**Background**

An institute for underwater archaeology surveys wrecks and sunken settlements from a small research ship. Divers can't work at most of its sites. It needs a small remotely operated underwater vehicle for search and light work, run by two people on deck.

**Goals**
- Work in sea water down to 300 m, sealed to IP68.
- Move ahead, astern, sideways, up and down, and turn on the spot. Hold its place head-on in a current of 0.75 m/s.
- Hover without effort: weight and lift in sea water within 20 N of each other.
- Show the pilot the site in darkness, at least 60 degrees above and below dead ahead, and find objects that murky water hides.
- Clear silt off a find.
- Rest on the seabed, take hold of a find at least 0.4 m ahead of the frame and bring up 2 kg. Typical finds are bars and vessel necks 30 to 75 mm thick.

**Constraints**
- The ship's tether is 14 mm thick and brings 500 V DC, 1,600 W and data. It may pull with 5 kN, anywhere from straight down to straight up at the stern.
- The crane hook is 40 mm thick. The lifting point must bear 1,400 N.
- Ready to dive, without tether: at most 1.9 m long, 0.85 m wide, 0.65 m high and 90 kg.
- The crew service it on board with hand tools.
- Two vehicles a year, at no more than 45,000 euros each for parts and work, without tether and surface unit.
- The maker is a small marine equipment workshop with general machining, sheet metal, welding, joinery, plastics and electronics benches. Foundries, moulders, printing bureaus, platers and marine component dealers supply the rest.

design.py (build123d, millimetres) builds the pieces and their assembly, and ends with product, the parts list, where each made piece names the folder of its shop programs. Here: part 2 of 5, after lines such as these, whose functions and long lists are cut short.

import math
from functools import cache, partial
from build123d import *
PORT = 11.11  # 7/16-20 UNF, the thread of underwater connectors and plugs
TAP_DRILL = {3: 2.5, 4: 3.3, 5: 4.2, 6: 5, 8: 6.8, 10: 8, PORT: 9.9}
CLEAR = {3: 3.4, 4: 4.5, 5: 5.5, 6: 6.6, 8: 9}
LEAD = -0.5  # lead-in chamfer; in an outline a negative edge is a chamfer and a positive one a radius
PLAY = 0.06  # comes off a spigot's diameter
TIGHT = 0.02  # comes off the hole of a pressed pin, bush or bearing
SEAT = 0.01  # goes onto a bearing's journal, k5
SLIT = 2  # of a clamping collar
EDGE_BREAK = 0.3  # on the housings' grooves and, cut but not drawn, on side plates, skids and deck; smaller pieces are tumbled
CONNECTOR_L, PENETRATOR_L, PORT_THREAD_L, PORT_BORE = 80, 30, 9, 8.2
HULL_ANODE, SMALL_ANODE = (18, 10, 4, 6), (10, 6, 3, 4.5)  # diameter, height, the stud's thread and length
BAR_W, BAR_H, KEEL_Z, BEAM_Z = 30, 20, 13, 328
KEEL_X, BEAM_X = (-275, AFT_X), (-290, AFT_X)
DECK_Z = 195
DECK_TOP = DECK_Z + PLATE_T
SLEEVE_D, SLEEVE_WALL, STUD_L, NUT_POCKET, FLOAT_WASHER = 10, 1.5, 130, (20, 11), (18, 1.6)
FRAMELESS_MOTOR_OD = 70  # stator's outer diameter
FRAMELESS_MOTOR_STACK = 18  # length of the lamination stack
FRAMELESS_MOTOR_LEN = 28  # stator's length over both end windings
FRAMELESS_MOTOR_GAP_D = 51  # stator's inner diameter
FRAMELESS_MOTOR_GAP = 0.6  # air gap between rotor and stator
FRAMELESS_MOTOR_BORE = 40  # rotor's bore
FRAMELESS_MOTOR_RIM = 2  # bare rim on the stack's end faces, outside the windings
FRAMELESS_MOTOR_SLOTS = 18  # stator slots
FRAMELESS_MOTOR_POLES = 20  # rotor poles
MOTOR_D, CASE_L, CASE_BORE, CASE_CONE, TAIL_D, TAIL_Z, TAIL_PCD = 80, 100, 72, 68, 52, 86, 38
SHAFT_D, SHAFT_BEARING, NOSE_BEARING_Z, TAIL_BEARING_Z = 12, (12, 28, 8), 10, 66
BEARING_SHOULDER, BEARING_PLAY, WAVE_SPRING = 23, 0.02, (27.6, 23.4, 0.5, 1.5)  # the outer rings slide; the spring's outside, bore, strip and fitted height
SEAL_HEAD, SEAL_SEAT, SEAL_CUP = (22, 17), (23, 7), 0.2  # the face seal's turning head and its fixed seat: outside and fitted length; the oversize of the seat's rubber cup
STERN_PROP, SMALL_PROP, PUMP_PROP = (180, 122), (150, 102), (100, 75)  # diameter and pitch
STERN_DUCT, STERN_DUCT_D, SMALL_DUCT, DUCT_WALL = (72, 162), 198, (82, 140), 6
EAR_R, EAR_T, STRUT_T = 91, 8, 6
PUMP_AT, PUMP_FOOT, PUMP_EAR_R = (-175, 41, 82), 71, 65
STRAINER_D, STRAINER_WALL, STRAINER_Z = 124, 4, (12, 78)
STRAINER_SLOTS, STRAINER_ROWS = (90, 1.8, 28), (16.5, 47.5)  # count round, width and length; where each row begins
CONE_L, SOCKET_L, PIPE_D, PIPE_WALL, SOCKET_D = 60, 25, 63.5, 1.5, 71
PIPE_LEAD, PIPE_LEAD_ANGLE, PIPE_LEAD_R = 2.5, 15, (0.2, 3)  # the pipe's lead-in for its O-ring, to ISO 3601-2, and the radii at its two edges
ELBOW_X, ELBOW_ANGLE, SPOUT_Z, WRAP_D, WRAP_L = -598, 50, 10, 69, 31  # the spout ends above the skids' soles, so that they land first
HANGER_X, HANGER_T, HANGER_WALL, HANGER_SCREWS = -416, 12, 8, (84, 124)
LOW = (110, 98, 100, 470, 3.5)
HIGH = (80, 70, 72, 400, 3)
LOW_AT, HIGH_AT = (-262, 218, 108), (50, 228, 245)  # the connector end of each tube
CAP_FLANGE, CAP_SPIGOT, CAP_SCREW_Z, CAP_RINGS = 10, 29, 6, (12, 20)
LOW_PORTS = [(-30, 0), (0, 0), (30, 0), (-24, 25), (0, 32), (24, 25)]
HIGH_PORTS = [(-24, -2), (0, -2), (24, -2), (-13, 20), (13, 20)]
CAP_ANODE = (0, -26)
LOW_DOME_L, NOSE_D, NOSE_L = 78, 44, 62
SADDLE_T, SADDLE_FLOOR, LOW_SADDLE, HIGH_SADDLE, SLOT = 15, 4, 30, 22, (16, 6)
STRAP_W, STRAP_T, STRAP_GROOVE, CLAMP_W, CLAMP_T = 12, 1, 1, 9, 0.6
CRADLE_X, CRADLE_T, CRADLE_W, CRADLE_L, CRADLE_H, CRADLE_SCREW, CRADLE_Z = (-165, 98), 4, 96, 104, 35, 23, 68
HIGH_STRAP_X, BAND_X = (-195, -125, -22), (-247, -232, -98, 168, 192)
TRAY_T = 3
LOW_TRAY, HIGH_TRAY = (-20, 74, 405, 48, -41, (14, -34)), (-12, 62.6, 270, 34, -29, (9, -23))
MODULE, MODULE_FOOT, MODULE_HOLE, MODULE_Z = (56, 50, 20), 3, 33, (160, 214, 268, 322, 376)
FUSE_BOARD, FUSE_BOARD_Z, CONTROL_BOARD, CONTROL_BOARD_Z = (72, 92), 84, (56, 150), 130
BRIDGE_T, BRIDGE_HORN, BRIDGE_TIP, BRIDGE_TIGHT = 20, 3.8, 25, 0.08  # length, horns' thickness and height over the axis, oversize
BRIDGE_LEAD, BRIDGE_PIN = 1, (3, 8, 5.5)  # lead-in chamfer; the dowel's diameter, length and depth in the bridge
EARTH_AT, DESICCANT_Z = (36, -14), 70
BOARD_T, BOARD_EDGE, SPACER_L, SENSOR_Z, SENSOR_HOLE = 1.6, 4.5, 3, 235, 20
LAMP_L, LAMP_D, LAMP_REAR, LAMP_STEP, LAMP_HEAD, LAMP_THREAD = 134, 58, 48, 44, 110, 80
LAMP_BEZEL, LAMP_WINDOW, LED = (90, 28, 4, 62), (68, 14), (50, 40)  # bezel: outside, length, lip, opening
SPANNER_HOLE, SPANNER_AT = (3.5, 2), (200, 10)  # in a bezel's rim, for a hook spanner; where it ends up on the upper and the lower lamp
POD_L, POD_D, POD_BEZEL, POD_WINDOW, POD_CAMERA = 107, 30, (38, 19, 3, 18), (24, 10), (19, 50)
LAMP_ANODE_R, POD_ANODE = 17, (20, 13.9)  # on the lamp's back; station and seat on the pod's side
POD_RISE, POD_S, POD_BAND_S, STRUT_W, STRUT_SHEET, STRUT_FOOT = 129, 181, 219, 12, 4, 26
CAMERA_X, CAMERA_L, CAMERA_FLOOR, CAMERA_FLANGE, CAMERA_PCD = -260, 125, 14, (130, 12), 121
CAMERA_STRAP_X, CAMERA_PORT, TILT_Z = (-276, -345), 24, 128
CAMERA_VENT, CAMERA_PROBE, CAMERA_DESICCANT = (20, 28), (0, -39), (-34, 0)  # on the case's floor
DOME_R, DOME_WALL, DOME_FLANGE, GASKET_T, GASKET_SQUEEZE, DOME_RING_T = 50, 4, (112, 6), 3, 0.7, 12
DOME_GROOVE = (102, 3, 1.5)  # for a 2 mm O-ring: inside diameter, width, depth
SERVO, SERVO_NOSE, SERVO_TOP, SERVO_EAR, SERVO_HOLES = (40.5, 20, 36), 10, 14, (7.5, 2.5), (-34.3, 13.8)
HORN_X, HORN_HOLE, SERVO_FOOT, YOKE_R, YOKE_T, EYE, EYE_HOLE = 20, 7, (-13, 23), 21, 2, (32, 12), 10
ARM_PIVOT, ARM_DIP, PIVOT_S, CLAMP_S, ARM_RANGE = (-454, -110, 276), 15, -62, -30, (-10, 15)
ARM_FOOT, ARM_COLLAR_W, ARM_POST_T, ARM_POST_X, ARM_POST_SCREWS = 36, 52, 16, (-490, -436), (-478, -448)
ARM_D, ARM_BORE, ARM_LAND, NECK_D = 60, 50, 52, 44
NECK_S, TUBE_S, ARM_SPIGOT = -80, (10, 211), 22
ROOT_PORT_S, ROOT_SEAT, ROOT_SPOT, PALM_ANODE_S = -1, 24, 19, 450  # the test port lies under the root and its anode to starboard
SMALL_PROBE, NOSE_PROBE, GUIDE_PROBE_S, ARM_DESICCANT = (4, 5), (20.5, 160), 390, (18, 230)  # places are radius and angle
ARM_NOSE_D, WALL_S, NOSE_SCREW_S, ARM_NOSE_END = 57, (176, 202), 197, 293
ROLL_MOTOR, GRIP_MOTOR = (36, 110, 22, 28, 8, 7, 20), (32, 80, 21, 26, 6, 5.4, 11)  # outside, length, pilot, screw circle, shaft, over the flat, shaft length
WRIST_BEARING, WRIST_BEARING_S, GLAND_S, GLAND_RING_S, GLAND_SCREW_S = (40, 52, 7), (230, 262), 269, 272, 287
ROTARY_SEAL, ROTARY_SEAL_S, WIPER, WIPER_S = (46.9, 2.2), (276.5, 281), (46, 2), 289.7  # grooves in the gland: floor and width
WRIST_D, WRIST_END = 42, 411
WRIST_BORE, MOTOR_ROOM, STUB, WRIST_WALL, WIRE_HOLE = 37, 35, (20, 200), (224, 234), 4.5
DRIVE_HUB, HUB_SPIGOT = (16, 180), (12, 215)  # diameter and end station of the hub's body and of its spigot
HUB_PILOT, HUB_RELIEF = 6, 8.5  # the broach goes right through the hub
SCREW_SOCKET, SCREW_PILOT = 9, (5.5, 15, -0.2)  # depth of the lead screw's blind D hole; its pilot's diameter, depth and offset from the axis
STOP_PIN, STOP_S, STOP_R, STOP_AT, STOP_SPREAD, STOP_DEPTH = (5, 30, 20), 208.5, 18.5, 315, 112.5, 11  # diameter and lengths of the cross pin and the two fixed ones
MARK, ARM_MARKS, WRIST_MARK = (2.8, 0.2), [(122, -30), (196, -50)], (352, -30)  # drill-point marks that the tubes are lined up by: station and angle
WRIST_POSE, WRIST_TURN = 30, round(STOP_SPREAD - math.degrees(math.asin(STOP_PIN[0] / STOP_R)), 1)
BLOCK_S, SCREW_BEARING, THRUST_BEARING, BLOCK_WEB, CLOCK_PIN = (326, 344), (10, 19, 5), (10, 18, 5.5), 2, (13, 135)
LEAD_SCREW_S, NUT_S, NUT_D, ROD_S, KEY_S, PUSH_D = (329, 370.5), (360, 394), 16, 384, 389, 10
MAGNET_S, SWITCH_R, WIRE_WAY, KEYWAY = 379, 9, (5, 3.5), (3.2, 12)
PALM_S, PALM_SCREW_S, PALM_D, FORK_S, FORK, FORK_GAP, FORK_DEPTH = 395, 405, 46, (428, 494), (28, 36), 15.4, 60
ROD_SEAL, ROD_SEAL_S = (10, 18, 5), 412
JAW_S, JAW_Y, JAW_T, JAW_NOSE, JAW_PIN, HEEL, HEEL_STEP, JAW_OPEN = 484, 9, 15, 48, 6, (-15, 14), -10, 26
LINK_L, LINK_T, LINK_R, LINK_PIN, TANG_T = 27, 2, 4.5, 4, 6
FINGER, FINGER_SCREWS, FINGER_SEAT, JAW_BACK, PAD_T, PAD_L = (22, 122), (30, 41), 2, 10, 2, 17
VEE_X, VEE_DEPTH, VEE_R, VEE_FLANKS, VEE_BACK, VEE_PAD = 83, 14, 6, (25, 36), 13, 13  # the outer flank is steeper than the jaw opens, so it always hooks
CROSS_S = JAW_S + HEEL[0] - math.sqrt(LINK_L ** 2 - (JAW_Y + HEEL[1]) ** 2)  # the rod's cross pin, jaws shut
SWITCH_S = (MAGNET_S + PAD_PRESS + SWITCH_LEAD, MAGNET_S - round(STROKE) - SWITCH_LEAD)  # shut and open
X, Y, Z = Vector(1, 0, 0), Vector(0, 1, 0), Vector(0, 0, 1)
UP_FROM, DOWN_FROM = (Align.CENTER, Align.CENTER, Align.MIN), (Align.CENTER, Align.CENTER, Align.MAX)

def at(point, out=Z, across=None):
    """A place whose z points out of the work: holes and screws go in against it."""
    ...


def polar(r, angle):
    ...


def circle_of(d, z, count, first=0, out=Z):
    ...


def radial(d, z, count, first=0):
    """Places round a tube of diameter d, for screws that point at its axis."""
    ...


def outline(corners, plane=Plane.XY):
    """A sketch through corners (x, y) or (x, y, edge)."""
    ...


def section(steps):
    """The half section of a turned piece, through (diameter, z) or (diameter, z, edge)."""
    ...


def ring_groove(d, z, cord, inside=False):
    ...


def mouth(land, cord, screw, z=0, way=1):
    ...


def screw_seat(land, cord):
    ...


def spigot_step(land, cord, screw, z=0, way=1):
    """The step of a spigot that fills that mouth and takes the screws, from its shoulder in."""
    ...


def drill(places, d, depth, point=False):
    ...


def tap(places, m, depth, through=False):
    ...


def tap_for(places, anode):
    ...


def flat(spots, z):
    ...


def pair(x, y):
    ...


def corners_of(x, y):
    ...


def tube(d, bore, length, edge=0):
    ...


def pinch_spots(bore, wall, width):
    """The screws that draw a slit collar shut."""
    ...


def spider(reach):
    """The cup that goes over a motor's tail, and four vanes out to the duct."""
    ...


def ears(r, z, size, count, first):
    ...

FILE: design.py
PUMP_BORE, PUMP_FOOT_Z, PUMP_SOLE = PUMP_PROP[0] + 4, PUMP_AT[0] - KEEL_X[0], KEEL_Z + BAR_H / 2 - PUMP_AT[2]


def make_pump_casing():
    """The pump draws through a cage round its motor, whose slots are narrower than the impeller's tip gap and have 1.6 times the intake's area."""
    (front, back), (first, last) = SMALL_DUCT, STRAINER_Z
    cage, plate = STRAINER_D - 2 * STRAINER_WALL, first + STRAINER_WALL
    with BuildPart() as casing:
        foot = [(PUMP_FOOT + 9, PUMP_SOLE, 1), (PUMP_FOOT + 9, PUMP_SOLE + EAR_T, 2), (52, PUMP_SOLE + EAR_T, 6), (45, -20)]
        extrude(outline(foot + [(-c[0], *c[1:]) for c in reversed(foot)], Plane.XY.offset(PUMP_FOOT_Z)), BAR_W / 2, both=True)
        extrude(ears(PUMP_EAR_R, back - EAR_T, 12, 3, 90), EAR_T)
        Cylinder(PUMP_BORE / 2 + 3, back, align=UP_FROM, mode=Mode.SUBTRACT)
        revolve(section([(MOTOR_D + 1, first, LEAD), (STRAINER_D, first, 2), (STRAINER_D, last), (PUMP_BORE + 10, front + 2), (PUMP_BORE + 10, back), (PUMP_BORE + 5, back), (PUMP_BORE + 5, back - 3),
                         (PUMP_BORE, back - 3), (PUMP_BORE, front + 1, 4), (cage, last - 2), (cage, plate), (MOTOR_D + 1, plate)]), Axis.Z)
        add(spider(PUMP_BORE / 2 + 2))
        drill(circle_of(2 * PUMP_EAR_R, back, 3, 90), CLEAR[4], EAR_T)
        drill([at((s * PUMP_FOOT, PUMP_SOLE + EAR_T, PUMP_FOOT_Z), Y) for s in (-1, 1)], CLEAR[6], EAR_T)
        with BuildSketch(*(Plane.XY.offset(z) for z in STRAINER_ROWS)):
            with PolarLocations((STRAINER_D - STRAINER_WALL) / 2, STRAINER_SLOTS[0]):
                Rectangle(STRAINER_WALL + 2, STRAINER_SLOTS[1])
        extrude(amount=STRAINER_SLOTS[2], mode=Mode.SUBTRACT)
    return casing.part


PIPE_RING_Z = CONE_L + SOCKET_L - 9


def make_pump_cone():
    throat, end = PIPE_D - 2 * PIPE_WALL, CONE_L + SOCKET_L
    with BuildPart() as cone:
        extrude(ears(PUMP_EAR_R, 0, 12, 3, 90), EAR_T)
        Cylinder(PUMP_BORE / 2 + 2, end, align=UP_FROM, mode=Mode.SUBTRACT)
        revolve(section([(PUMP_BORE, -2.7), (PUMP_BORE + 4.5, -2.7, LEAD), (PUMP_BORE + 4.5, 0), (PUMP_BORE + 10, 0), (PUMP_BORE + 10, 14, 20), (SOCKET_D, CONE_L, 20), (SOCKET_D, end, 1),
                         (PIPE_D + 0.4, end, -1), *reversed(ring_groove(PIPE_D + 0.4, PIPE_RING_Z, 2, inside=True)), (PIPE_D + 0.4, CONE_L), (throat, CONE_L), (throat, CONE_L - 3), (PUMP_BORE, 12, 20)]), Axis.Z)
        drill(circle_of(2 * PUMP_EAR_R, EAR_T, 3, 90), CLEAR[4], EAR_T)
    return cone.part


PIPE_X = PUMP_AT[0] - SMALL_DUCT[1] - CONE_L
PIPE_L, MITRE = PIPE_X - ELBOW_X, ELBOW_ANGLE / 2
SPOUT_L = round((PUMP_AT[2] - SPOUT_Z) / math.sin(math.radians(ELBOW_ANGLE)))


def make_nozzle_pipe():
    """Plugs into the pump's cone, with a tip narrower than the O-ring's bore; its mitred end is TIG welded to the spout."""
    bore, tip, end = PIPE_D - 2 * PIPE_WALL, PIPE_D - 2 * PIPE_LEAD * math.tan(math.radians(PIPE_LEAD_ANGLE)), PIPE_L + PIPE_D
    with BuildPart() as pipe:
        revolve(section([(bore, 0), (tip, 0, PIPE_LEAD_R[0]), (PIPE_D, PIPE_LEAD, PIPE_LEAD_R[1]), (PIPE_D, end), (bore, end)]), Axis.Z)
        split(bisect_by=Plane(Pos(0, 0, PIPE_L) * Rot(MITRE, 0, 0)), keep=Keep.BOTTOM)
    return pipe.part


def make_pipe_hanger(bore=PIPE_D):
    """Clamps the nozzle pipe and hangs under the deck; y is up, and x points to port."""
    top, r = DECK_Z - PUMP_AT[2], PIPE_D / 2 + HANGER_WALL
    inner, outer = (PUMP_AT[1] - y for y in HANGER_SCREWS)
    with BuildPart() as hanger:
        with BuildSketch(Plane.XY.offset(-HANGER_T / 2)):
            Circle(r)
            add(outline([(0, 0), (0, r - 4), (inner + 10, top - 30, 10), (inner + 10, top, 2), (outer - 10, top, 2), (outer - 10, top - 24, 10), (4 - r, 0)]))
            with Locations((0, -(r + 11) / 2)):
                RectangleRounded(18, r + 11, 1)
            Circle(bore / 2, mode=Mode.SUBTRACT)
            with Locations((0, -r)):
                Rectangle(SLIT, r, mode=Mode.SUBTRACT)
        extrude(amount=HANGER_T)
        pinch = pinch_spots(PIPE_D, HANGER_WALL, HANGER_T)
        drill(pinch, CLEAR[5], 9)
        tap(pinch, 5, 18, through=True)
        tap([at((x, top, 0), Y) for x in (inner, outer)], 6, 13)
    return hanger.part


def make_nozzle_elbow():
    """Tape wound over the welded mitre, about the corner of the two tubes' axes."""
    with BuildPart() as half:
        revolve(section([(PIPE_D + PLAY, -WRAP_L), (WRAP_D - 2, -WRAP_L, 1), (WRAP_D, 8 - WRAP_L, 20), (WRAP_D, WRAP_L), (PIPE_D + PLAY, WRAP_L)]), Axis.Z)
        split(bisect_by=Plane(Rot(MITRE, 0, 0)), keep=Keep.BOTTOM)
    with BuildPart() as wrap:
        add(half.part)
        mirror(about=Plane(Rot(MITRE, 0, 0)))
    return wrap.part


def make_nozzle_spout():
    """Cut so that its mouth lies level with the seabed."""
    with BuildPart() as spout:
        with BuildSketch(Plane.XY.offset(-PIPE_D)):
            Circle(PIPE_D / 2)
            Circle(PIPE_D / 2 - PIPE_WALL, mode=Mode.SUBTRACT)
        extrude(amount=SPOUT_L + 2 * PIPE_D)
        split(bisect_by=Plane(Rot(-MITRE, 0, 0)), keep=Keep.TOP)
        split(bisect_by=Plane(Pos(0, 0, SPOUT_L) * Rot(90 - ELBOW_ANGLE, 0, 0)), keep=Keep.BOTTOM)
    return spout.part


# ---------------------------------------------------------------- pressure housings

def saddle_grooves(d, stations):
    """Each takes a saddle and its strap, and keeps the housing from sliding."""
    floor, half = d - 2 * STRAP_GROOVE, SADDLE_T / 2 + 0.3
    return [corner for z in sorted(stations) for corner in ((d, z - half, -EDGE_BREAK), (floor, z - half), (floor, z + half), (d, z + half, -EDGE_BREAK))]


def housing_tube(d, bore, land, length, cord, saddles):
    deep = CAP_SPIGOT + 2
    with BuildPart() as piece:
        revolve(section([(d, 0, LEAD), *saddle_grooves(d, saddles), (d, length, LEAD), *mouth(land, cord, CAP_SCREW_Z, length, -1), (land, length - deep), (bore, length - deep - 3),
                         (bore, deep + 3), (land, deep), *reversed(mouth(land, cord, CAP_SCREW_Z))]), Axis.Z)
        drill(radial(d, CAP_SCREW_Z, 3, 30) + radial(d, length - CAP_SCREW_Z, 3, 30), CLEAR[4], (d - land) / 2 + 1)
    return piece.part


def make_large_tube():
    """Bored from end to end, H8, for the heat bridges."""
    return housing_tube(*LOW, [x - LOW_AT[0] for x in CRADLE_X])


def make_small_tube():
    return housing_tube(*HIGH, [HIGH_AT[0] - x for x in HIGH_STRAP_X])


def cap_spigot(land, cord):
    """From the shoulder inward: a step for the retaining screws, then two O-rings."""
    d = land - PLAY
    return [*spigot_step(land, cord, CAP_SCREW_Z), *ring_groove(d, CAP_RINGS[0], cord), *ring_groove(d, CAP_RINGS[1], cord), (d, CAP_SPIGOT, -1)]


def cap_screws(land, cord):
    tap(radial(screw_seat(land, cord), CAP_SCREW_Z, 3, 30), 4, 7.5 if land == LOW[2] else 8.5)


def tray_screws(tray, z):
    return [Pos(s * tray[5][0], tray[5][1], z) for s in (-1, 1)]


def connector_cap(size, ports, tray):
    d, _, land, _, cord = size
    with BuildPart() as cap:
        revolve(section([(0, -CAP_FLANGE), (d, -CAP_FLANGE, -1), (d, 0, LEAD), *cap_spigot(land, cord), (0, CAP_SPIGOT)]), Axis.Z)
        seats = [at((*port, -CAP_FLANGE), -Z) for port in ports]
        drill(seats, TAP_DRILL[PORT], CAP_FLANGE + CAP_SPIGOT)
        drill(seats, PORT, PORT_THREAD_L + 3)
        cap_screws(land, cord)
        tap_for([at((*CAP_ANODE, -CAP_FLANGE), -Z)], HULL_ANODE)
        tap(tray_screws(tray, CAP_SPIGOT), 4, 11)
        if size == LOW:
            tap([Pos(*EARTH_AT, CAP_SPIGOT)], 4, 9)  # the earth stud; the coat is masked round it
    return cap.part


def make_large_connector_cap():
    return connector_cap(LOW, LOW_PORTS, LOW_TRAY)


def make_small_connector_cap():
    return connector_cap(HIGH, HIGH_PORTS, HIGH_TRAY)


def make_domed_cap():
    d, _, land, _, cord = LOW
    with BuildPart() as cap:
        revolve(section([(PORT, -LOW_DOME_L), (d, -LOW_DOME_L, 43), (d, 0, LEAD), *cap_spigot(land, cord), (76, CAP_SPIGOT, LEAD), (76, -45), (40, -LOW_DOME_L + 14), (PORT, -LOW_DOME_L + 14)]), Axis.Z)
        cap_screws(land, cord)
    return cap.part


def make_nose_cap():
    d, _, land, _, cord = HIGH
    with BuildPart() as cap:
        revolve(section([(PORT, -NOSE_L), (NOSE_D, -NOSE_L, 3), (NOSE_D, -15, 2), (d, -15, 3), (d, 0, LEAD), *cap_spigot(land, cord), (30, CAP_SPIGOT, LEAD), (30, -NOSE_L + 14), (PORT, -NOSE_L + 14)]), Axis.Z)
        cap_screws(land, cord)
    return cap.part


def board_holes(size):
    return corners_of(size[0] / 2 - BOARD_EDGE, size[1] / 2 - BOARD_EDGE)


def tray(size, holes, bridges=()):
    """z runs in from the cap's inner face."""
    top, width, length, neck, low, _ = size
    t = TRAY_T
    with BuildPart() as piece:
        extrude(outline([(low, 0), (top, 0, 2 * t), (top, length), (top - t, length), (top - t, t, t), (low, t)], Plane.YZ), width / 2, both=True)
        half = [(neck / 2, -1), (neck / 2, 14, 3), (width / 2, 26, 3), (width / 2, length, 6)]
        extrude(outline(half + [(-c[0], *c[1:]) for c in reversed(half)], Plane.XZ), -low + 1, -Y, mode=Mode.INTERSECT)
        drill(tray_screws(size, t), CLEAR[4], t)
        tap([at((u, top, z), Y) for u, z in holes], 3, t, through=True)
        if bridges:
            drill([at((s * MODULE_HOLE, top, z), Y) for z in bridges for s in (-1, 1)], CLEAR[3], t)
            drill([at((0, top, z), Y) for z in bridges], BRIDGE_PIN[0] + TIGHT, t)  # reamed in one line, for the heat bridges' dowels
    return piece.part


def make_large_tray():
    return tray(LOW_TRAY, [(u, FUSE_BOARD_Z + z) for u, z in board_holes(FUSE_BOARD)], MODULE_Z)


BRIDGE_FLOOR = LOW_TRAY[0] - TRAY_T


def bridge_ring():
    with BuildSketch(Plane.XY.offset(-BRIDGE_T / 2)) as plan:
        Circle((LOW[1] + BRIDGE_TIGHT) / 2)
        with Locations((0, BRIDGE_TIP)):
            Rectangle(LOW[0], LOW[0], align=(Align.CENTER, Align.MAX), mode=Mode.INTERSECT)
    return plan.sketch


def bridge_opening():
    with BuildSketch(Plane.XY.offset(-BRIDGE_T / 2)) as plan:
        Circle(LOW[1] / 2 - BRIDGE_HORN)
        with Locations((0, BRIDGE_FLOOR)):
            Rectangle(LOW[0], LOW[0], align=(Align.CENTER, Align.MIN), mode=Mode.INTERSECT)
        fillet(plan.vertices().group_by(Axis.Y)[0], 3.3)
    return plan.sketch


def make_heat_bridge():
    """An open ring under a module, whose screws hold it; a dowel in the tray keeps it in line with the others.

    Its two horns spring against the tube's bore and keep it on the wall. It goes in chamfer first, with thermal grease on its rim and on both faces of the tray.
    """
    with BuildPart() as bridge:
        extrude(bridge_ring(), BRIDGE_T, Z)
        chamfer(bridge.edges().filter_by(GeomType.CIRCLE).group_by(Axis.Z)[-1], BRIDGE_LEAD)
        extrude(bridge_opening(), BRIDGE_T, Z, mode=Mode.SUBTRACT)
        tap([at((s * MODULE_HOLE, BRIDGE_FLOOR, 0), Y) for s in (-1, 1)], 3, 7)
        drill([at((0, BRIDGE_FLOOR, 0), Y)], BRIDGE_PIN[0] - TIGHT, BRIDGE_PIN[2] + 2, point=True)
        drill(tray_screws(LOW_TRAY, BRIDGE_T / 2), 9, BRIDGE_T)  # the driver's way to the tray's screws
    return bridge.part


def make_small_tray():
    return tray(HIGH_TRAY, [(u, CONTROL_BOARD_Z + z) for u, z in board_holes(CONTROL_BOARD)] + [(s * SENSOR_HOLE, SENSOR_Z) for s in (-1, 1)])


def board(size):
    with BuildPart() as piece:
        with BuildSketch():
            Rectangle(*size)
        extrude(amount=BOARD_T)
        drill(flat(board_holes(size), BOARD_T), 3.2, BOARD_T)
    return piece.part


def make_fuse_board():
    return board(FUSE_BOARD)


def make_control_board():
    return board(CONTROL_BOARD)


# ---------------------------------------------------------------- lamps and cameras

LAMP_PANE_Z, POD_PANE_Z = LAMP_L - LAMP_BEZEL[2] - LAMP_WINDOW[1], POD_L - POD_BEZEL[2] - POD_WINDOW[1]


def lamp_anode():
    return [at((0, -LAMP_ANODE_R, 0), -Z)]


def pod_anode(r=POD_ANODE[1]):
    return [at((0, r, POD_ANODE[0]), Y)]


def make_lamp_body():
    pane, front, room = LAMP_WINDOW[0], LAMP_L - LAMP_BEZEL[2] - 4, LED[0] + 0.4
    with BuildPart() as body:
        revolve(section([(PORT, 0), (LAMP_REAR, 0, 2), (LAMP_REAR, LAMP_STEP - 3), (LAMP_D, LAMP_STEP, 2), (LAMP_D, LAMP_HEAD - 4), (LAMP_THREAD - 6, LAMP_HEAD), (LAMP_THREAD, LAMP_HEAD, -1),
                         (LAMP_THREAD, front, -1), (pane + 1.2, front), (pane, front - 1.6), (pane, LAMP_PANE_Z), (LED[0] + 6.4, LAMP_PANE_Z), (LED[0] + 6.4, LAMP_PANE_Z - 2),
                         (room, LAMP_PANE_Z - 2, LEAD), (room, LAMP_STEP + 16), (36, LAMP_STEP + 8), (36, 12), (PORT, 12)]), Axis.Z)  # M80 x 1.5 for the bezel
        tap_for(lamp_anode(), SMALL_ANODE)
    return body.part


def bezel(size, thread):
    d, length, lip, opening = size
    inner = length - lip
    with BuildPart() as piece:
        revolve(section([(thread, 0), (d, 0, -1), (d, length, -1), (opening, length, -1), (opening, inner), (thread + 0.6, inner), (thread + 0.6, inner - 4), (thread, inner - 4)]), Axis.Z)
    return piece.part


def window(d, t):
    with BuildPart() as piece:
        revolve(section([(0, 0), (d - 0.1, 0, LEAD), *ring_groove(d - 0.1, 2.5, 2), (d - 0.1, t, LEAD), (0, t)]), Axis.Z)
    return piece.part


def make_lamp_bezel():
    with BuildPart() as ring:
        add(bezel(LAMP_BEZEL, LAMP_THREAD))
        drill(radial(LAMP_BEZEL[0], LAMP_BEZEL[1] / 2, 1), *SPANNER_HOLE, point=True)
    return ring.part


def make_lamp_window():
    return window(*LAMP_WINDOW)


def make_pod_body():
    pane, front, room, thread = POD_WINDOW[0], POD_L - POD_BEZEL[2] - 1, POD_CAMERA[0] + 0.2, POD_L - POD_BEZEL[1]
    with BuildPart() as body:
        revolve(section([(PORT, 0), (POD_D, 0, -1), (POD_D, thread - 2), (POD_D - 1.6, thread - 2), (POD_D - 1.6, thread + 1), (POD_D, thread + 1), (POD_D, front, -0.7), (pane + 1, front),
                         (pane, front - 1.4), (pane, POD_PANE_Z), (room, POD_PANE_Z, LEAD), (room, POD_PANE_Z - POD_CAMERA[1]), (TAP_DRILL[PORT], POD_PANE_Z - POD_CAMERA[1]),
                         (TAP_DRILL[PORT], PORT_THREAD_L + 3), (PORT, PORT_THREAD_L + 3)]), Axis.Z)  # M30 x 1 for the bezel
        drill(pod_anode(POD_D / 2), SMALL_ANODE[0] + 1, POD_D / 2 - POD_ANODE[1])
        tap_for(pod_anode(), SMALL_ANODE)
    return body.part


def make_pod_bezel():
    return bezel(POD_BEZEL, POD_D)


def make_pod_window():
    return window(*POD_WINDOW)


def make_pod_strut():
    """A strip with a foot under each hose clamp; x rises from the arm's axis."""
    t, low, high = STRUT_SHEET, ARM_NOSE_D / 2, POD_RISE - POD_D / 2
    with BuildPart() as strut:
        extrude(outline([(low, 0, 2 * t), (high, 0, 2 * t), (high, STRUT_FOOT), (high - t, STRUT_FOOT), (high - t, t, t), (low + t, t, t), (low + t, STRUT_FOOT), (low, STRUT_FOOT)], Plane.XZ), STRUT_W / 2, both=True)
    return strut.part


def servo_feet(z):
    return flat(pair(*SERVO_FOOT), z)


def camera_case_section():
    d, flange, t, bore = LOW[0], *CAMERA_FLANGE, 2 * (DOME_R - DOME_WALL)
    return section([(0, 0), (d, 0, 3), *saddle_grooves(d, [CAMERA_X - x for x in CAMERA_STRAP_X]), (d, CAMERA_L - t, 1), (flange, CAMERA_L - t, LEAD), (flange, CAMERA_L, LEAD),
                    (bore, CAMERA_L, -0.3), (bore, CAMERA_FLOOR), (0, CAMERA_FLOOR)])


def make_camera_case():
    """The dome's wall stands on the bare face, inside the O-ring's groove."""
    t, (ring, wide, deep) = CAMERA_FLANGE[1], DOME_GROOVE
    with BuildPart() as case:
        revolve(camera_case_section(), Axis.Z)
        with BuildSketch(Plane.XY.offset(CAMERA_L)):
            Circle(ring / 2 + wide)
            Circle(ring / 2, mode=Mode.SUBTRACT)
        extrude(amount=-deep, mode=Mode.SUBTRACT)
        tap_for([at((-CAMERA_PORT, 0, 0), -Z)], HULL_ANODE)
        tap([at((*spot, 0), -Z) for spot in ((CAMERA_PORT, 0), CAMERA_VENT)], PORT, CAMERA_FLOOR, through=True)
        tap(servo_feet(CAMERA_FLOOR), 4, 8.5)
        tap(circle_of(CAMERA_PCD, CAMERA_L, 6), 4, t, through=True)
    return case.part


def make_dome_ring():
    seat = DOME_FLANGE[1] + GASKET_T - GASKET_SQUEEZE
    with BuildPart() as ring:
        revolve(section([(DOME_FLANGE[0] + 0.5, 0, LEAD), (CAMERA_FLANGE[0], 0, LEAD), (CAMERA_FLANGE[0], DOME_RING_T, LEAD), (2 * DOME_R + 1, DOME_RING_T, LEAD), (2 * DOME_R + 1, seat), (DOME_FLANGE[0] + 0.5, seat)]), Axis.Z)
        drill(circle_of(CAMERA_PCD, DOME_RING_T, 6), CLEAR[4], DOME_RING_T)
    return ring.part


def make_dome_gasket():
    """A cushion between the ring and the dome's flange; it takes up their tolerances, and seals nothing."""
    return tube(DOME_FLANGE[0] - 1, 2 * DOME_R + 1, GASKET_T)


SERVO_SEAT = SERVO_TOP - sum(SERVO_EAR)
SERVO_SCREWS = [(y, z) for z in SERVO_HOLES for y in (-5, 5)]


def make_servo_bracket():
    """About the tilt axis, which is x."""
    t, floor, r, wide = TRAY_T, CAMERA_FLOOR - TILT_Z, YOKE_R - 2.5, SERVO_FOOT[1] + 7
    with BuildPart() as bracket:
        extrude(outline([(SERVO_SEAT, floor, 2 * t), (SERVO_SEAT, r + 1), (SERVO_SEAT - t, r + 1), (SERVO_SEAT - t, floor + t, t), (-22, floor + t), (-22, floor)], Plane.XZ), wide, both=True)
        with BuildSketch(Plane.YZ):
            Polygon((-wide, floor), (wide, floor), (wide, floor + 15), (r, -45), (r, 0), (-r, 0), (-r, -45), (-wide, floor + 15), align=None)
            Circle(r)
            with Locations((0, SERVO_NOSE - SERVO[0] / 2)):
                Rectangle(SERVO[1] + 0.6, SERVO[0] + 0.6, mode=Mode.SUBTRACT)
        extrude(amount=30, both=True, mode=Mode.INTERSECT)
        drill(servo_feet(floor + t), CLEAR[4], t)
        tap([at((SERVO_SEAT, y, z), X) for y, z in SERVO_SCREWS], 3, t, through=True)
    return bracket.part


def make_camera_yoke():
    t, half = YOKE_T, EYE[0] / 2
    with BuildPart() as yoke:
        extrude(outline([(HORN_X, -9), (HORN_X + t, -9), (HORN_X + t, YOKE_R + t, 2 * t), (-half, YOKE_R + t), (-half, YOKE_R), (HORN_X, YOKE_R, t)], Plane.XZ), half - 2, both=True)
        fillet(yoke.edges().filter_by(Axis.X).group_by(Axis.Z)[0], 6)
        drill([at((HORN_X + t, s * HORN_HOLE, 0), X) for s in (-1, 1)], CLEAR[3], t)
        drill(flat([(-EYE_HOLE, 0), (EYE_HOLE, 0)], YOKE_R + t), CLEAR[3], t)
    return yoke.part

# ---------------------------------------------------------------- arm and gripper; z is the station along the arm

def make_arm_post():
    """About the pitch axis. The clamp screw runs in the arc slot, whose ends are the stops."""
    (front, back), sole = (x - ARM_PIVOT[0] for x in ARM_POST_X), DECK_TOP - ARM_PIVOT[2]
    with BuildPart() as post:
        extrude(outline([(front, sole), (back, sole), (back, 18, 16), (front - 12, 18, 16), (front - 12, -30, 16), (front, -50, 16)]), ARM_POST_T, Z)
        with BuildSketch():
            with BuildLine(mode=Mode.PRIVATE):
                arc = CenterArc((0, 0), CLAMP_S - PIVOT_S, 180 + ARM_DIP - ARM_RANGE[1], ARM_RANGE[1] - ARM_RANGE[0])
            SlotArc(arc, 8.2)
        extrude(amount=ARM_POST_T, mode=Mode.SUBTRACT)
        drill([Pos(0, 0, ARM_POST_T)], 8.2, ARM_POST_T)
        tap([at((x - ARM_PIVOT[0], sole, ARM_POST_T / 2), -Y) for x in ARM_POST_SCREWS], 8, 22)
    return post.part


ROOT_SCREW_S, ROOT_RING_S, NOSE_RING_S = TUBE_S[0] + 6, TUBE_S[0] + 13, WALL_S[0] + 5
WIRE_AT = polar(20.5, 135)


def root_seats(r=ROOT_SEAT):
    """For the test plug and the anode."""
    return [at(way * r + Z * ROOT_PORT_S, way) for way in (-X, Y)]


def make_arm_root():
    d, end = ARM_LAND - PLAY, TUBE_S[0] + ARM_SPIGOT
    with BuildPart() as root:
        revolve(section([(PORT, NECK_S), (NECK_D, NECK_S, -1), (NECK_D, -14), (ARM_D, -2, 6), (ARM_D, TUBE_S[0], -1), *spigot_step(ARM_LAND, 3, ROOT_SCREW_S - TUBE_S[0], TUBE_S[0]),
                         *ring_groove(d, ROOT_RING_S, 3), (d, end, -1), (25, end, LEAD), (25, NECK_S + 14), (PORT, NECK_S + 14)]), Axis.Z)
        tap(radial(screw_seat(ARM_LAND, 3), ROOT_SCREW_S, 4), 4, 8.5)
        drill(root_seats(ARM_D / 2), ROOT_SPOT, ARM_D / 2 - ROOT_SEAT)
        tap(root_seats()[:1], PORT, 14, through=True)
        tap_for(root_seats()[1:], HULL_ANODE)
    return root.part


def make_arm_tube():
    back, front = TUBE_S
    with BuildPart() as piece:
        revolve(section([(ARM_D, back, LEAD), (ARM_D, front, LEAD), *mouth(ARM_LAND, 3, front - NOSE_SCREW_S, front, -1), (ARM_LAND, WALL_S[0] - 2), (ARM_BORE, WALL_S[0] - 4),
                         (ARM_BORE, back + ARM_SPIGOT + 4), (ARM_LAND, back + ARM_SPIGOT + 2), *reversed(mouth(ARM_LAND, 3, ROOT_SCREW_S - back, back))]), Axis.Z)
        drill(radial(ARM_D, ROOT_SCREW_S, 4) + radial(ARM_D, NOSE_SCREW_S, 4), CLEAR[4], 5)
        drill([radial(ARM_D, s, 1, angle)[0] for s, angle in ARM_MARKS], *MARK, point=True)
    return piece.part


STOP_PINS = [polar(STOP_R, STOP_AT + s * STOP_SPREAD) for s in (-1, 1)]


def make_arm_nose():
    """Carries the roll motor behind its wall and the wrist's bearings and two stop pins before it."""
    d, seat, pilot = ARM_LAND - PLAY, WRIST_BEARING[1], ROLL_MOTOR[2] + 0.1
    with BuildPart() as nose:
        revolve(section([(pilot, WALL_S[0], LEAD), (d, WALL_S[0], -1), *ring_groove(d, NOSE_RING_S, 3), *reversed(spigot_step(ARM_LAND, 3, TUBE_S[1] - NOSE_SCREW_S, TUBE_S[1], -1)),
                         (ARM_NOSE_D, TUBE_S[1]), (ARM_NOSE_D, ARM_NOSE_END, LEAD), *mouth(seat, 2, ARM_NOSE_END - GLAND_SCREW_S, ARM_NOSE_END, -1),
                         (seat, WRIST_BEARING_S[0]), (seat - 2, WRIST_BEARING_S[0]), (seat - 2, TUBE_S[1] + 6), (46, TUBE_S[1] + 3),
                         (46, WALL_S[1]), (pilot, WALL_S[1])]), Axis.Z)
        drill(circle_of(ROLL_MOTOR[3], WALL_S[1], 4, 45), CLEAR[3], WALL_S[1] - WALL_S[0])
        drill([Pos(*WIRE_AT, WALL_S[1])], WIRE_HOLE, WALL_S[1] - WALL_S[0])
        drill([Pos(*polar(*NOSE_PROBE), WALL_S[1])], SMALL_PROBE[0] + 0.1, WALL_S[1] - WALL_S[0])
        drill(flat(STOP_PINS, WALL_S[1]), STOP_PIN[0] - TIGHT, STOP_DEPTH + 2, point=True)
        tap(radial(screw_seat(ARM_LAND, 3), NOSE_SCREW_S, 4), 4, 8.5)
        drill(radial(ARM_NOSE_D, GLAND_SCREW_S, 3, 60), CLEAR[3], 3.5)
    return nose.part


def d_hole(motor):
    """The corners of a broached hole for a gear motor's shaft, whose flat faces +x."""
    r, to_flat = motor[4] / 2 + 0.03, motor[5] - motor[4] / 2 + 0.03
    start = math.degrees(math.acos(to_flat / r))
    return [polar(r, start + (360 - 2 * start) * k / 24) for k in range(25)]


WRIST_WIRE_AT, STUB_HOLE = polar(14, 135), WALL_S[0] + ROLL_MOTOR[6] + 1 - DRIVE_HUB[1]
CLIP = {40: (37.5, 1.85, 1.75, 6, 4.4, 2.5, 5, 5.6), 10: (9.6, 1.1, 1, 3.3, 1.8, 1.5, 3, 2.4)}  # DIN 471: groove, its width; the ring's thickness, lug, back, holes, lug's width, gap


def clip_groove(d, z):
    floor, width = CLIP[round(d)][:2]
    return [(d, z - width), (floor, z - width), (floor, z), (d, z)]


def cross_pin(r):
    """Where the pin through the stub and the hub goes in; its long end sweeps between the stop pins."""
    return radial(2 * r, STOP_S, 1, STOP_AT + WRIST_POSE)


def drive_hub_section():
    (d, back), (spigot, end) = DRIVE_HUB, HUB_SPIGOT
    return section([(HUB_PILOT, back), (d, back, LEAD), (d, STUB[1]), (spigot - 0.02, STUB[1]), (spigot - 0.02, end, LEAD), (HUB_RELIEF, end), (HUB_RELIEF, back + STUB_HOLE), (HUB_PILOT, back + STUB_HOLE)])


def make_drive_hub():
    """Quenched and tempered steel takes the motor shaft's flat; a cross pin passes the torque to the wrist tube."""
    with BuildPart() as hub:
        revolve(drive_hub_section(), Axis.Z)
        extrude(outline(d_hole(ROLL_MOTOR), Plane.XY.offset(DRIVE_HUB[1])), STUB_HOLE, Z, mode=Mode.SUBTRACT)
        drill(cross_pin(HUB_SPIGOT[0] / 2), STOP_PIN[0] - TIGHT, HUB_SPIGOT[0])
    return hub.part


def wrist_section():
    journal, stub = WRIST_BEARING[0] + SEAT, STUB[0]
    return section([(0, HUB_SPIGOT[1] + 1), (HUB_SPIGOT[0], HUB_SPIGOT[1] + 1), (HUB_SPIGOT[0], STUB[1], LEAD), (stub, STUB[1], LEAD), (stub, WRIST_WALL[0], 1), (journal, WRIST_WALL[0], LEAD),
                    *clip_groove(journal, WRIST_BEARING_S[0]), (journal, GLAND_S), (WRIST_D - 0.6, GLAND_S), (WRIST_D, GLAND_S + 1.5), (WRIST_D, WRIST_END, -0.3),
                    *mouth(WRIST_BORE, 2, WRIST_END - PALM_SCREW_S, WRIST_END, -1), (WRIST_BORE, BLOCK_S[0]), (MOTOR_ROOM, BLOCK_S[0]), (MOTOR_ROOM, WRIST_WALL[1]), (0, WRIST_WALL[1])])


def make_wrist_tube():
    """The step in its bore takes the lead screw's thrust. The gland goes on from the stub's end, so its seals pass no hole; their track is hard anodised, then polished to Ra 0.2."""
    with BuildPart() as wrist:
        revolve(wrist_section(), Axis.Z)
        drill(cross_pin(STUB[0] / 2), STOP_PIN[0] - TIGHT, STUB[0])
        drill([Pos(*WRIST_WIRE_AT, WRIST_WALL[1])], WIRE_HOLE, WRIST_WALL[1] - WRIST_WALL[0])
        drill(radial(WRIST_D, PALM_SCREW_S, 4), CLEAR[3], 3.5)
        drill(radial(WRIST_D, WRIST_MARK[0], 1, WRIST_MARK[1]), *MARK, point=True)
    return wrist.part


SPACER_S = WRIST_BEARING_S[0] + WRIST_BEARING[2]


def make_bearing_spacer():
    return tube(WRIST_BEARING[1] - 0.2, WRIST_BEARING[1] - 5, WRIST_BEARING_S[1] - SPACER_S, -0.3)


def make_wrist_gland():
    """Two rotary seals and, toward the sea, a wiper."""
    d, bore, screws = WRIST_BEARING[1] - PLAY, WRIST_D + 0.3, ARM_NOSE_END - GLAND_SCREW_S
    grooves = [corner for (floor, wide), s in ((WIPER, WIPER_S), *((ROTARY_SEAL, s) for s in reversed(ROTARY_SEAL_S))) for corner in ((bore, s + wide), (floor, s + wide), (floor, s), (bore, s))]
    step = spigot_step(WRIST_BEARING[1], 2, screws, ARM_NOSE_END, -1)
    with BuildPart() as gland:
        revolve(section([(bore + 5, GLAND_S), (d, GLAND_S, LEAD), *ring_groove(d, GLAND_RING_S, 2), *reversed(step[1:]), (*step[0], LEAD), (bore, ARM_NOSE_END, -0.3),
                         *grooves, (bore, GLAND_S + 1, LEAD), (bore + 5, GLAND_S + 1)]), Axis.Z)
        tap(radial(step[0][0], GLAND_SCREW_S, 3, 60), 3, 6, through=True)
    return gland.part


CARTRIDGE_D, THRUST_S = WRIST_BORE - 0.1, BLOCK_S[1] - THRUST_BEARING[2]
SCREW_BEARING_S = THRUST_S - BLOCK_WEB - SCREW_BEARING[2]


def make_bearing_block():
    """The grip and the sea push the screw back onto the thrust bearing before the web; the ball bearing behind it only guides."""
    (back, front), thrust, web = BLOCK_S, THRUST_BEARING[1] + 0.1, THRUST_S - BLOCK_WEB
    with BuildPart() as block:
        revolve(section([(GRIP_MOTOR[2] + 0.1, back), (CARTRIDGE_D, back, -0.3), (CARTRIDGE_D, front, LEAD), (thrust, front, -0.3), (thrust, THRUST_S), (11, THRUST_S), (11, web + 0.5),
                         (17, web + 0.5), (17, web), (SCREW_BEARING[1], web), (SCREW_BEARING[1], back + 2.8, -0.3), (GRIP_MOTOR[2] + 0.1, back + 2.8)]), Axis.Z)
        drill(circle_of(GRIP_MOTOR[3], front, 4, 45), CLEAR[3], front - back)
        with Locations((0, -CARTRIDGE_D / 2, back)):
            Box(WIRE_WAY[0], 2 * WIRE_WAY[1], front - back, align=UP_FROM, mode=Mode.SUBTRACT)  # way for the limit switches' leads
    return block.part


SCREW_THREAD_S = BLOCK_S[1] + 6


def lead_screw_section():
    d, (back, tip), collar_s = SCREW_BEARING[0], LEAD_SCREW_S, BLOCK_S[1]
    return section([(0, back), (d + SEAT, back, LEAD), *clip_groove(d + SEAT, SCREW_BEARING_S), (d + SEAT, collar_s), (15, collar_s), (15, collar_s + 2.5, -0.3), (7.4, collar_s + 2.5), (7.4, SCREW_THREAD_S),
                    (d, SCREW_THREAD_S), (d, tip, -1.3), (0, tip)])


def make_lead_screw():
    """A 10 x 2 thread, drawn plain; it locks itself. The pilot fills the D hole from flat to back, and takes the broach's chips below it."""
    back, (pilot, depth, aside) = LEAD_SCREW_S[0], SCREW_PILOT
    with BuildPart() as screw:
        revolve(lead_screw_section(), Axis.Z)
        drill([at((aside, 0, back), -Z)], pilot, depth, point=True)
        extrude(outline(d_hole(GRIP_MOTOR), Plane.XY.offset(back)), SCREW_SOCKET, Z, mode=Mode.SUBTRACT)
    return screw.part


def make_drive_nut():
    (back, front), d = NUT_S, NUT_D - PLAY
    with BuildPart() as nut:
        revolve(section([(10, back), (d, back, LEAD), (d, front, LEAD), (PUSH_D + 0.02, front, LEAD), (PUSH_D + 0.02, ROD_S), (10, ROD_S)]), Axis.Z)
        drill([at((d / 2, 0, KEY_S), X)], 3 - TIGHT, d)
        drill([at((0, -d / 2, MAGNET_S), -Y)], 3.1, 1.6)
    return nut.part


def make_nut_guide():
    """Its keyway takes the nut's cross pin, its pockets sit over the motor's screw heads, and a dowel clocks it to the palm."""
    back, front = BLOCK_S[1], PALM_S
    with BuildPart() as guide:
        revolve(section([(NUT_D + 0.1, back, LEAD), (CARTRIDGE_D - 0.1, back, LEAD), (CARTRIDGE_D - 0.1, front, LEAD), (NUT_D + 0.1, front, LEAD)]), Axis.Z)
        with Locations((KEYWAY[1] / 2, 0, back)):
            Box(KEYWAY[1], KEYWAY[0], front - back, align=UP_FROM, mode=Mode.SUBTRACT)
        drill(circle_of(GRIP_MOTOR[3], back, 4, 45, -Z), 5.7, 3.5, point=True)
        drill([at((0, -CARTRIDGE_D / 2, s), -Y) for s in (*SWITCH_S, GUIDE_PROBE_S)], 4.1, CARTRIDGE_D / 2 - SWITCH_R)  # the floor keeps switches and leak probe off the nut
        drill([Pos(*polar(*CLOCK_PIN), front)], 3.1, 4.5, point=True)
        with Locations((0, -CARTRIDGE_D / 2, back)):
            Box(WIRE_WAY[0], 2 * WIRE_WAY[1], front - back, align=UP_FROM, mode=Mode.SUBTRACT)
    return guide.part


TANG_S, ROD_FIT = round(CROSS_S) - 7, PUSH_D - 0.03


def push_rod_section():
    end = CROSS_S + LINK_R
    return section([(0, ROD_S), (ROD_FIT - 1.4, ROD_S), (ROD_FIT, ROD_S + 2), (ROD_FIT, end, -1.5), (0, end)])


def make_push_rod():
    d = ROD_FIT
    with BuildPart() as rod:
        revolve(push_rod_section(), Axis.Z)
        with Locations(*[(s * (TANG_T / 2 + 5), 0, TANG_S) for s in (-1, 1)]):
            Box(10, 12, 20, align=UP_FROM, mode=Mode.SUBTRACT)
        drill([at((d / 2, 0, KEY_S), X)], 3 - TIGHT, d)
        drill([at((TANG_T / 2, 0, CROSS_S), X)], LINK_PIN - TIGHT, TANG_T)
    return rod.part


def make_rod_bush():
    return tube(ROD_SEAL[1] + 0.08, PUSH_D + 0.15, ROD_SEAL_S - PALM_S, -0.4)


PALM_RING_S, PALM_ANODE = PALM_S + 2.5, at((-FORK[0] / 2, 0, PALM_ANODE_S), -X)


def palm_section():
    d, floor, waist = WRIST_BORE - PLAY, ROD_SEAL_S + ROD_SEAL[2] + 0.3, (WRIST_END + 4, FORK_S[0])
    return section([(ROD_SEAL[1], PALM_S, -0.8), (d, PALM_S, -0.8), *ring_groove(d, PALM_RING_S, 2), *reversed(spigot_step(WRIST_BORE, 2, WRIST_END - PALM_SCREW_S, WRIST_END, -1)),
                    (PALM_D, WRIST_END, LEAD), (PALM_D, waist[0]), (40, waist[0]), (40, waist[1]), (PALM_D, waist[1]), (PALM_D, FORK_S[1]), (PUSH_D + 0.2, FORK_S[1]), (PUSH_D + 0.2, floor), (ROD_SEAL[1], floor)])


def make_palm():
    with BuildPart() as palm:
        revolve(palm_section(), Axis.Z)
        with BuildSketch(Plane.XY.offset(FORK_S[0])):
            Circle(PALM_D)
            RectangleRounded(*FORK, 3, mode=Mode.SUBTRACT)
        extrude(amount=FORK_S[1], mode=Mode.SUBTRACT)
        with Locations((0, 0, FORK_S[1])):
            Box(FORK_GAP, PALM_D, FORK_DEPTH, align=DOWN_FROM, mode=Mode.SUBTRACT)
        drill([at((FORK[0] / 2, s * JAW_Y, JAW_S), X) for s in (-1, 1)], JAW_PIN - TIGHT, FORK[0])
        tap(radial(screw_seat(WRIST_BORE, 2), PALM_SCREW_S, 4), 3, 5.9)
        drill([at((*polar(*CLOCK_PIN), PALM_S), -Z)], 3.1, 4, point=True)
        tap([PALM_ANODE], HULL_ANODE[2], (FORK[0] - FORK_GAP) / 2, through=True)
    return palm.part


LINK_IN, LINK_OUT = TANG_T / 2 + 0.1, TANG_T / 2 + LINK_T + 0.2  # the two layers of links, from the middle
JAW_BUSH_D = 8


def jaw_plan():
    return outline([(JAW_NOSE, FINGER_SEAT), (JAW_NOSE, JAW_BACK, 3), (-2.5, JAW_BACK, 10), (HEEL[0], HEEL[1] + 8, 5), (HEEL[0] - 8, HEEL[1], 5), (-3, -8, 8), (FINGER[0] - 6, -8, 2), (FINGER[0] - 6, FINGER_SEAT, 4.5)])


def make_jaw():
    """About its pivot: x toward the tip, y outward. The heel is thinned to lie between two links."""
    with BuildPart() as jaw:
        extrude(jaw_plan(), JAW_T / 2, Z, both=True)
        with Locations((HEEL_STEP, 0, LINK_IN - 0.1)):
            Box(30, 60, JAW_T, align=(Align.MAX, Align.CENTER, Align.MIN), mode=Mode.SUBTRACT)
        with Locations((HEEL_STEP, 0, 0.1 - LINK_OUT)):
            Box(30, 60, JAW_T, align=(Align.MAX, Align.CENTER, Align.MAX), mode=Mode.SUBTRACT)
        drill([Pos(0, 0, JAW_T / 2)], JAW_BUSH_D - TIGHT, JAW_T)
        drill([Pos(*HEEL, JAW_T / 2)], LINK_PIN + 0.05, JAW_T)
        drill([at((x, JAW_BACK, 0), Y) for x in FINGER_SCREWS], CLEAR[4], JAW_BACK - FINGER_SEAT)
    return jaw.part


FINGER_FACE = PAD_T + 0.1 - JAW_Y
VEE = Vector(VEE_X, FINGER_FACE + VEE_DEPTH)
VEE_WAYS = [Vector(polar(1, 180 + VEE_FLANKS[0])), Vector(polar(1, -VEE_FLANKS[1]))]  # from its root along each flank


def pad_places():
    """On both flanks of the vee, and at the tip."""
    return [*(at(VEE + way * VEE_PAD, way.cross(Z) * s, way) for way, s in zip(VEE_WAYS, (-1, 1))), at((FINGER[1] - PAD_L / 2 - 1.5, FINGER_FACE, 0), -Y)]


def make_finger():
    """Its vee closes round a bar or a neck, and its flat tip picks up small things."""
    back, tip = FINGER
    start, hook = (VEE_X - way.X * VEE_DEPTH / way.Y for way in VEE_WAYS)
    with BuildPart() as finger:
        extrude(outline([(back, FINGER_FACE, 1), (start, FINGER_FACE, 6), (VEE.X, VEE.Y, VEE_R), (hook, FINGER_FACE, 2), (tip, FINGER_FACE, 1), (tip, FINGER_FACE + 5, 3), (VEE_X + 3, VEE.Y + VEE_BACK, 30),
                         (JAW_NOSE + 5, JAW_BACK, 2), (JAW_NOSE + 5, FINGER_SEAT, 4.5), (back, FINGER_SEAT, 1)]), JAW_T / 2, Z, both=True)
        tap([at((x, FINGER_SEAT, 0), Y) for x in FINGER_SCREWS], 4, FINGER_SEAT - FINGER_FACE, through=True)
    return finger.part


def make_finger_pad():
    with BuildPart() as pad:
        with BuildSketch():
            RectangleRounded(PAD_L, JAW_T, 2)
        extrude(amount=PAD_T)
    return pad.part


def make_link():
    with BuildPart() as link:
        with BuildSketch():
            with Locations((LINK_L / 2, 0)):
                SlotCenterToCenter(LINK_L, 2 * LINK_R)
        extrude(amount=LINK_T)
        drill([Pos(0, 0, LINK_T)], LINK_PIN + 0.05, LINK_T)  # runs on the rod's cross pin
        drill([Pos(LINK_L, 0, LINK_T)], LINK_PIN - TIGHT, LINK_T)
    return link.part


# ---------------------------------------------------------------- bought parts

def hexagon(across_flats, z, height, mode=Mode.ADD):
    with BuildSketch(Plane.XY.offset(z)) as plan:
        RegularPolygon(across_flats / 2, 6, major_radius=False)
    extrude(plan.sketch, height, mode=mode)


def turned(steps):
    with BuildPart() as piece:
        revolve(section(steps), Axis.Z)
    return piece.part


def make_screw(standard, m, length):
    key = {3: 2, 4: 2.5, 5: 3, 6: 4, 8: 5}[m]
    if standard == "ISO4762":
        d, top = {3: 5.5, 4: 7, 5: 8.5, 6: 10, 8: 13}[m], m
        head = [(m, 0), (d, 0), (d, m, -0.1 * m), (0, m)]
    elif standard == "ISO7380":
        d, top = {3: 5.7, 4: 7.6, 5: 9.5, 6: 10.5, 8: 14}[m], 0.55 * m
        head = [(m, 0), (d, 0), (d, 0.3 * top), (0.6 * d, top, 0.3 * m), (0, top)]
    else:
        top, head = 0, [(m, -0.62 * m), (2.24 * m, 0), (0, 0)]
    with BuildPart() as screw:
        revolve(section([(0, -length), (m, -length, -0.1 * m), *head]), Axis.Z)
        hexagon(key, top - 0.35 * m, m, Mode.SUBTRACT)
    return screw.part


def make_lock_nut(m):
    flats, body, height = {4: (7, 3.2, 5), 6: (10, 5.2, 7), 8: (13, 6.8, 9)}[m]
    with BuildPart() as nut:
        hexagon(flats, 0, body)
        revolve(section([(m, 0), (0.94 * flats, 0), (0.94 * flats, height, 0.15 * m), (m, height)]), Axis.Z)
        drill([Pos(0, 0, height)], m, height)
    return nut.part


def make_stud():
    return turned([(0, -STUD_L), (6, -STUD_L, LEAD), (6, 0, LEAD), (0, 0)])


def make_dowel(d, length):
    return turned([(0, 0), (d, 0, -0.1 * d), (d, length, -0.1 * d), (0, length)])


def make_shoulder_screw():
    with BuildPart() as screw:
        revolve(section([(0, -11), (6, -11, LEAD), (6, 0), (8, 0), (8, 6), (13, 6), (13, 11.5, LEAD), (0, 11.5)]), Axis.Z)
        hexagon(4, 8.5, 4, Mode.SUBTRACT)
    return screw.part


def make_o_ring(bore, cord):
    with BuildPart() as ring:
        Torus((bore + cord) / 2, cord / 2)
    return ring.part


def make_bearing_ring(size, outer):
    """The row of balls is drawn as a rib of the outer ring, which runs in the inner ring's raceway"""
    bore, d, width = size
    race, row, gap = bore + 0.32 * (d - bore), bore + 0.2 * (d - bore), 0 if outer else 0.03
    back, front = 0.3 * width - gap, 0.7 * width + gap
    face, land, crest = (d, race + 0.6, row + 0.06) if outer else (bore, race, row)
    return turned([(face, 0, -0.2), (face, width, -0.2), (land, width, -0.2), (land, front), (crest, front), (crest, back), (land, back), (land, 0, -0.2)])


def make_thrust_washer(shaft):
    """The shaft washer with the balls and cage, or the housing washer."""
    bore, d, height = THRUST_BEARING
    with BuildPart() as piece:
        revolve(section([(bore + 0.6, 1.7), (d - 0.6, 1.7), (d - 0.6, height - 1.7), (d - 0.2, height - 1.7), (d - 0.2, height, -0.2), (bore, height, -0.2), (bore, height - 1.7), (bore + 0.6, height - 1.7)]
                        if shaft else [(bore + 0.3, 0, -0.2), (d, 0, -0.2), (d, 1.7), (bore + 0.3, 1.7)]), Axis.Z)
    return piece.part


def make_wave_spring():
    """Three waves, drawn 0.2 into the bearing that they press on."""
    d, bore, strip, height = WAVE_SPRING
    with BuildPart() as wave:
        for k in range(9):
            way = Vector(polar(1, 15 * k))
            with BuildSketch(Plane(way * (d + bore) / 4 + Z * (strip / 2 - 0.2 + (height + 0.2 - strip) * math.sin(math.pi * k / 8) ** 2), way, way.cross(Z))):
                Rectangle((d - bore) / 2, strip)
        loft(ruled=True)
    with BuildPart() as spring:
        with PolarLocations(0, 3):
            add(wave.part)
    return spring.part


def make_seal_head():
    """Backing washer, spring and bellows, and the lapped face; the bellows grips the shaft."""
    d, length = SEAL_HEAD
    return turned([(SHAFT_D - 0.3, 0), (17, 0), (17, 2), (d - 3, 2), (d - 3, 9), (d, 10), (d, length - 2), (18, length - 2), (18, length), (SHAFT_D + 2, length), (SHAFT_D + 2, 9), (SHAFT_D - 0.3, 8)])


def make_circlip(d):
    floor, _, t, lug, back, hole, wide, gap = CLIP[d]
    r, across = floor / 2, (gap + wide) / 2
    with BuildPart() as clip:
        with BuildSketch():
            with Locations((0, 0.2 * back)):
                Circle(r + 0.8 * back)
            with Locations((-across, -0.6 * r), (across, -0.6 * r)):
                Rectangle(wide, r + lug, align=(Align.CENTER, Align.MAX))
            Circle(r + lug, mode=Mode.INTERSECT)
            Circle(r, mode=Mode.SUBTRACT)
            Rectangle(gap, r + 2 * lug, align=(Align.CENTER, Align.MAX), mode=Mode.SUBTRACT)
            with Locations(*[(s * across, -math.sqrt((r + lug - hole) ** 2 - across ** 2)) for s in (-1, 1)]):
                Circle(hole / 2, mode=Mode.SUBTRACT)
        extrude(amount=t)
    return clip.part


def make_lip_seal(size, lip):
    bore, d, w = size
    h = d - bore
    return turned([(bore + 0.3 * h, 0), (d, 0, -0.4), (d, w, -0.3), (bore + 0.74 * h, w), (bore + 0.72 * h, 0.3 * w), (bore + 0.42 * h, 0.3 * w), (bore + 0.5 * h, 0.9 * w), (bore + 0.3 * h, 0.95 * w), (bore - lip, 0.8 * w), (bore - lip, 0.6 * w), (bore + 0.28 * h, 0.28 * w)])


def make_frameless_motor_stack():
    with BuildPart() as stack:
        with Locations((0, 0, FRAMELESS_MOTOR_STACK / 2)):
            Cylinder(FRAMELESS_MOTOR_OD / 2, FRAMELESS_MOTOR_STACK)
            Cylinder(FRAMELESS_MOTOR_GAP_D / 2, FRAMELESS_MOTOR_STACK, mode=Mode.SUBTRACT)
        with Locations((0, 0, FRAMELESS_MOTOR_STACK / 2)):
            with PolarLocations(FRAMELESS_MOTOR_GAP_D / 2, FRAMELESS_MOTOR_SLOTS):
                Box(2.4, 1.2, FRAMELESS_MOTOR_STACK, mode=Mode.SUBTRACT)  # slot mouths between the teeth
    return stack.part


def make_frameless_motor_windings():
    tall = (FRAMELESS_MOTOR_LEN - FRAMELESS_MOTOR_STACK) / 2
    outer, inner = FRAMELESS_MOTOR_OD / 2 - FRAMELESS_MOTOR_RIM, FRAMELESS_MOTOR_GAP_D / 2 + 1.3
    with BuildPart() as windings:
        for z in (-tall / 2, FRAMELESS_MOTOR_STACK + tall / 2):
            with Locations((0, 0, z)):
                Cylinder(outer, tall)
                Cylinder(inner, tall, mode=Mode.SUBTRACT)
        ends = windings.edges().filter_by(GeomType.CIRCLE).group_by(Axis.Z)
        chamfer(ends[0] + ends[-1], tall * 0.3)
        for z in (-tall, FRAMELESS_MOTOR_STACK + tall):
            with Locations((0, 0, z)):
                with PolarLocations((outer + inner) / 2, FRAMELESS_MOTOR_SLOTS):
                    Box(outer - inner + 2, 0.5 + FRAMELESS_MOTOR_OD / 150, tall * 1.5, mode=Mode.SUBTRACT)  # between the coils
    return windings.part


def make_frameless_motor_rotor():
    outer = FRAMELESS_MOTOR_GAP_D / 2 - FRAMELESS_MOTOR_GAP
    with BuildPart() as rotor:
        with Locations((0, 0, FRAMELESS_MOTOR_STACK / 2)):
            Cylinder(outer, FRAMELESS_MOTOR_STACK + 4)  # the magnets stand 2 mm out at each end
            Cylinder(FRAMELESS_MOTOR_BORE / 2, FRAMELESS_MOTOR_STACK + 4, mode=Mode.SUBTRACT)
            with PolarLocations(outer, FRAMELESS_MOTOR_POLES):
                Box((outer - FRAMELESS_MOTOR_BORE / 2) * 1.1, 0.5, FRAMELESS_MOTOR_STACK + 4, mode=Mode.SUBTRACT)  # between the magnets
    return rotor.part
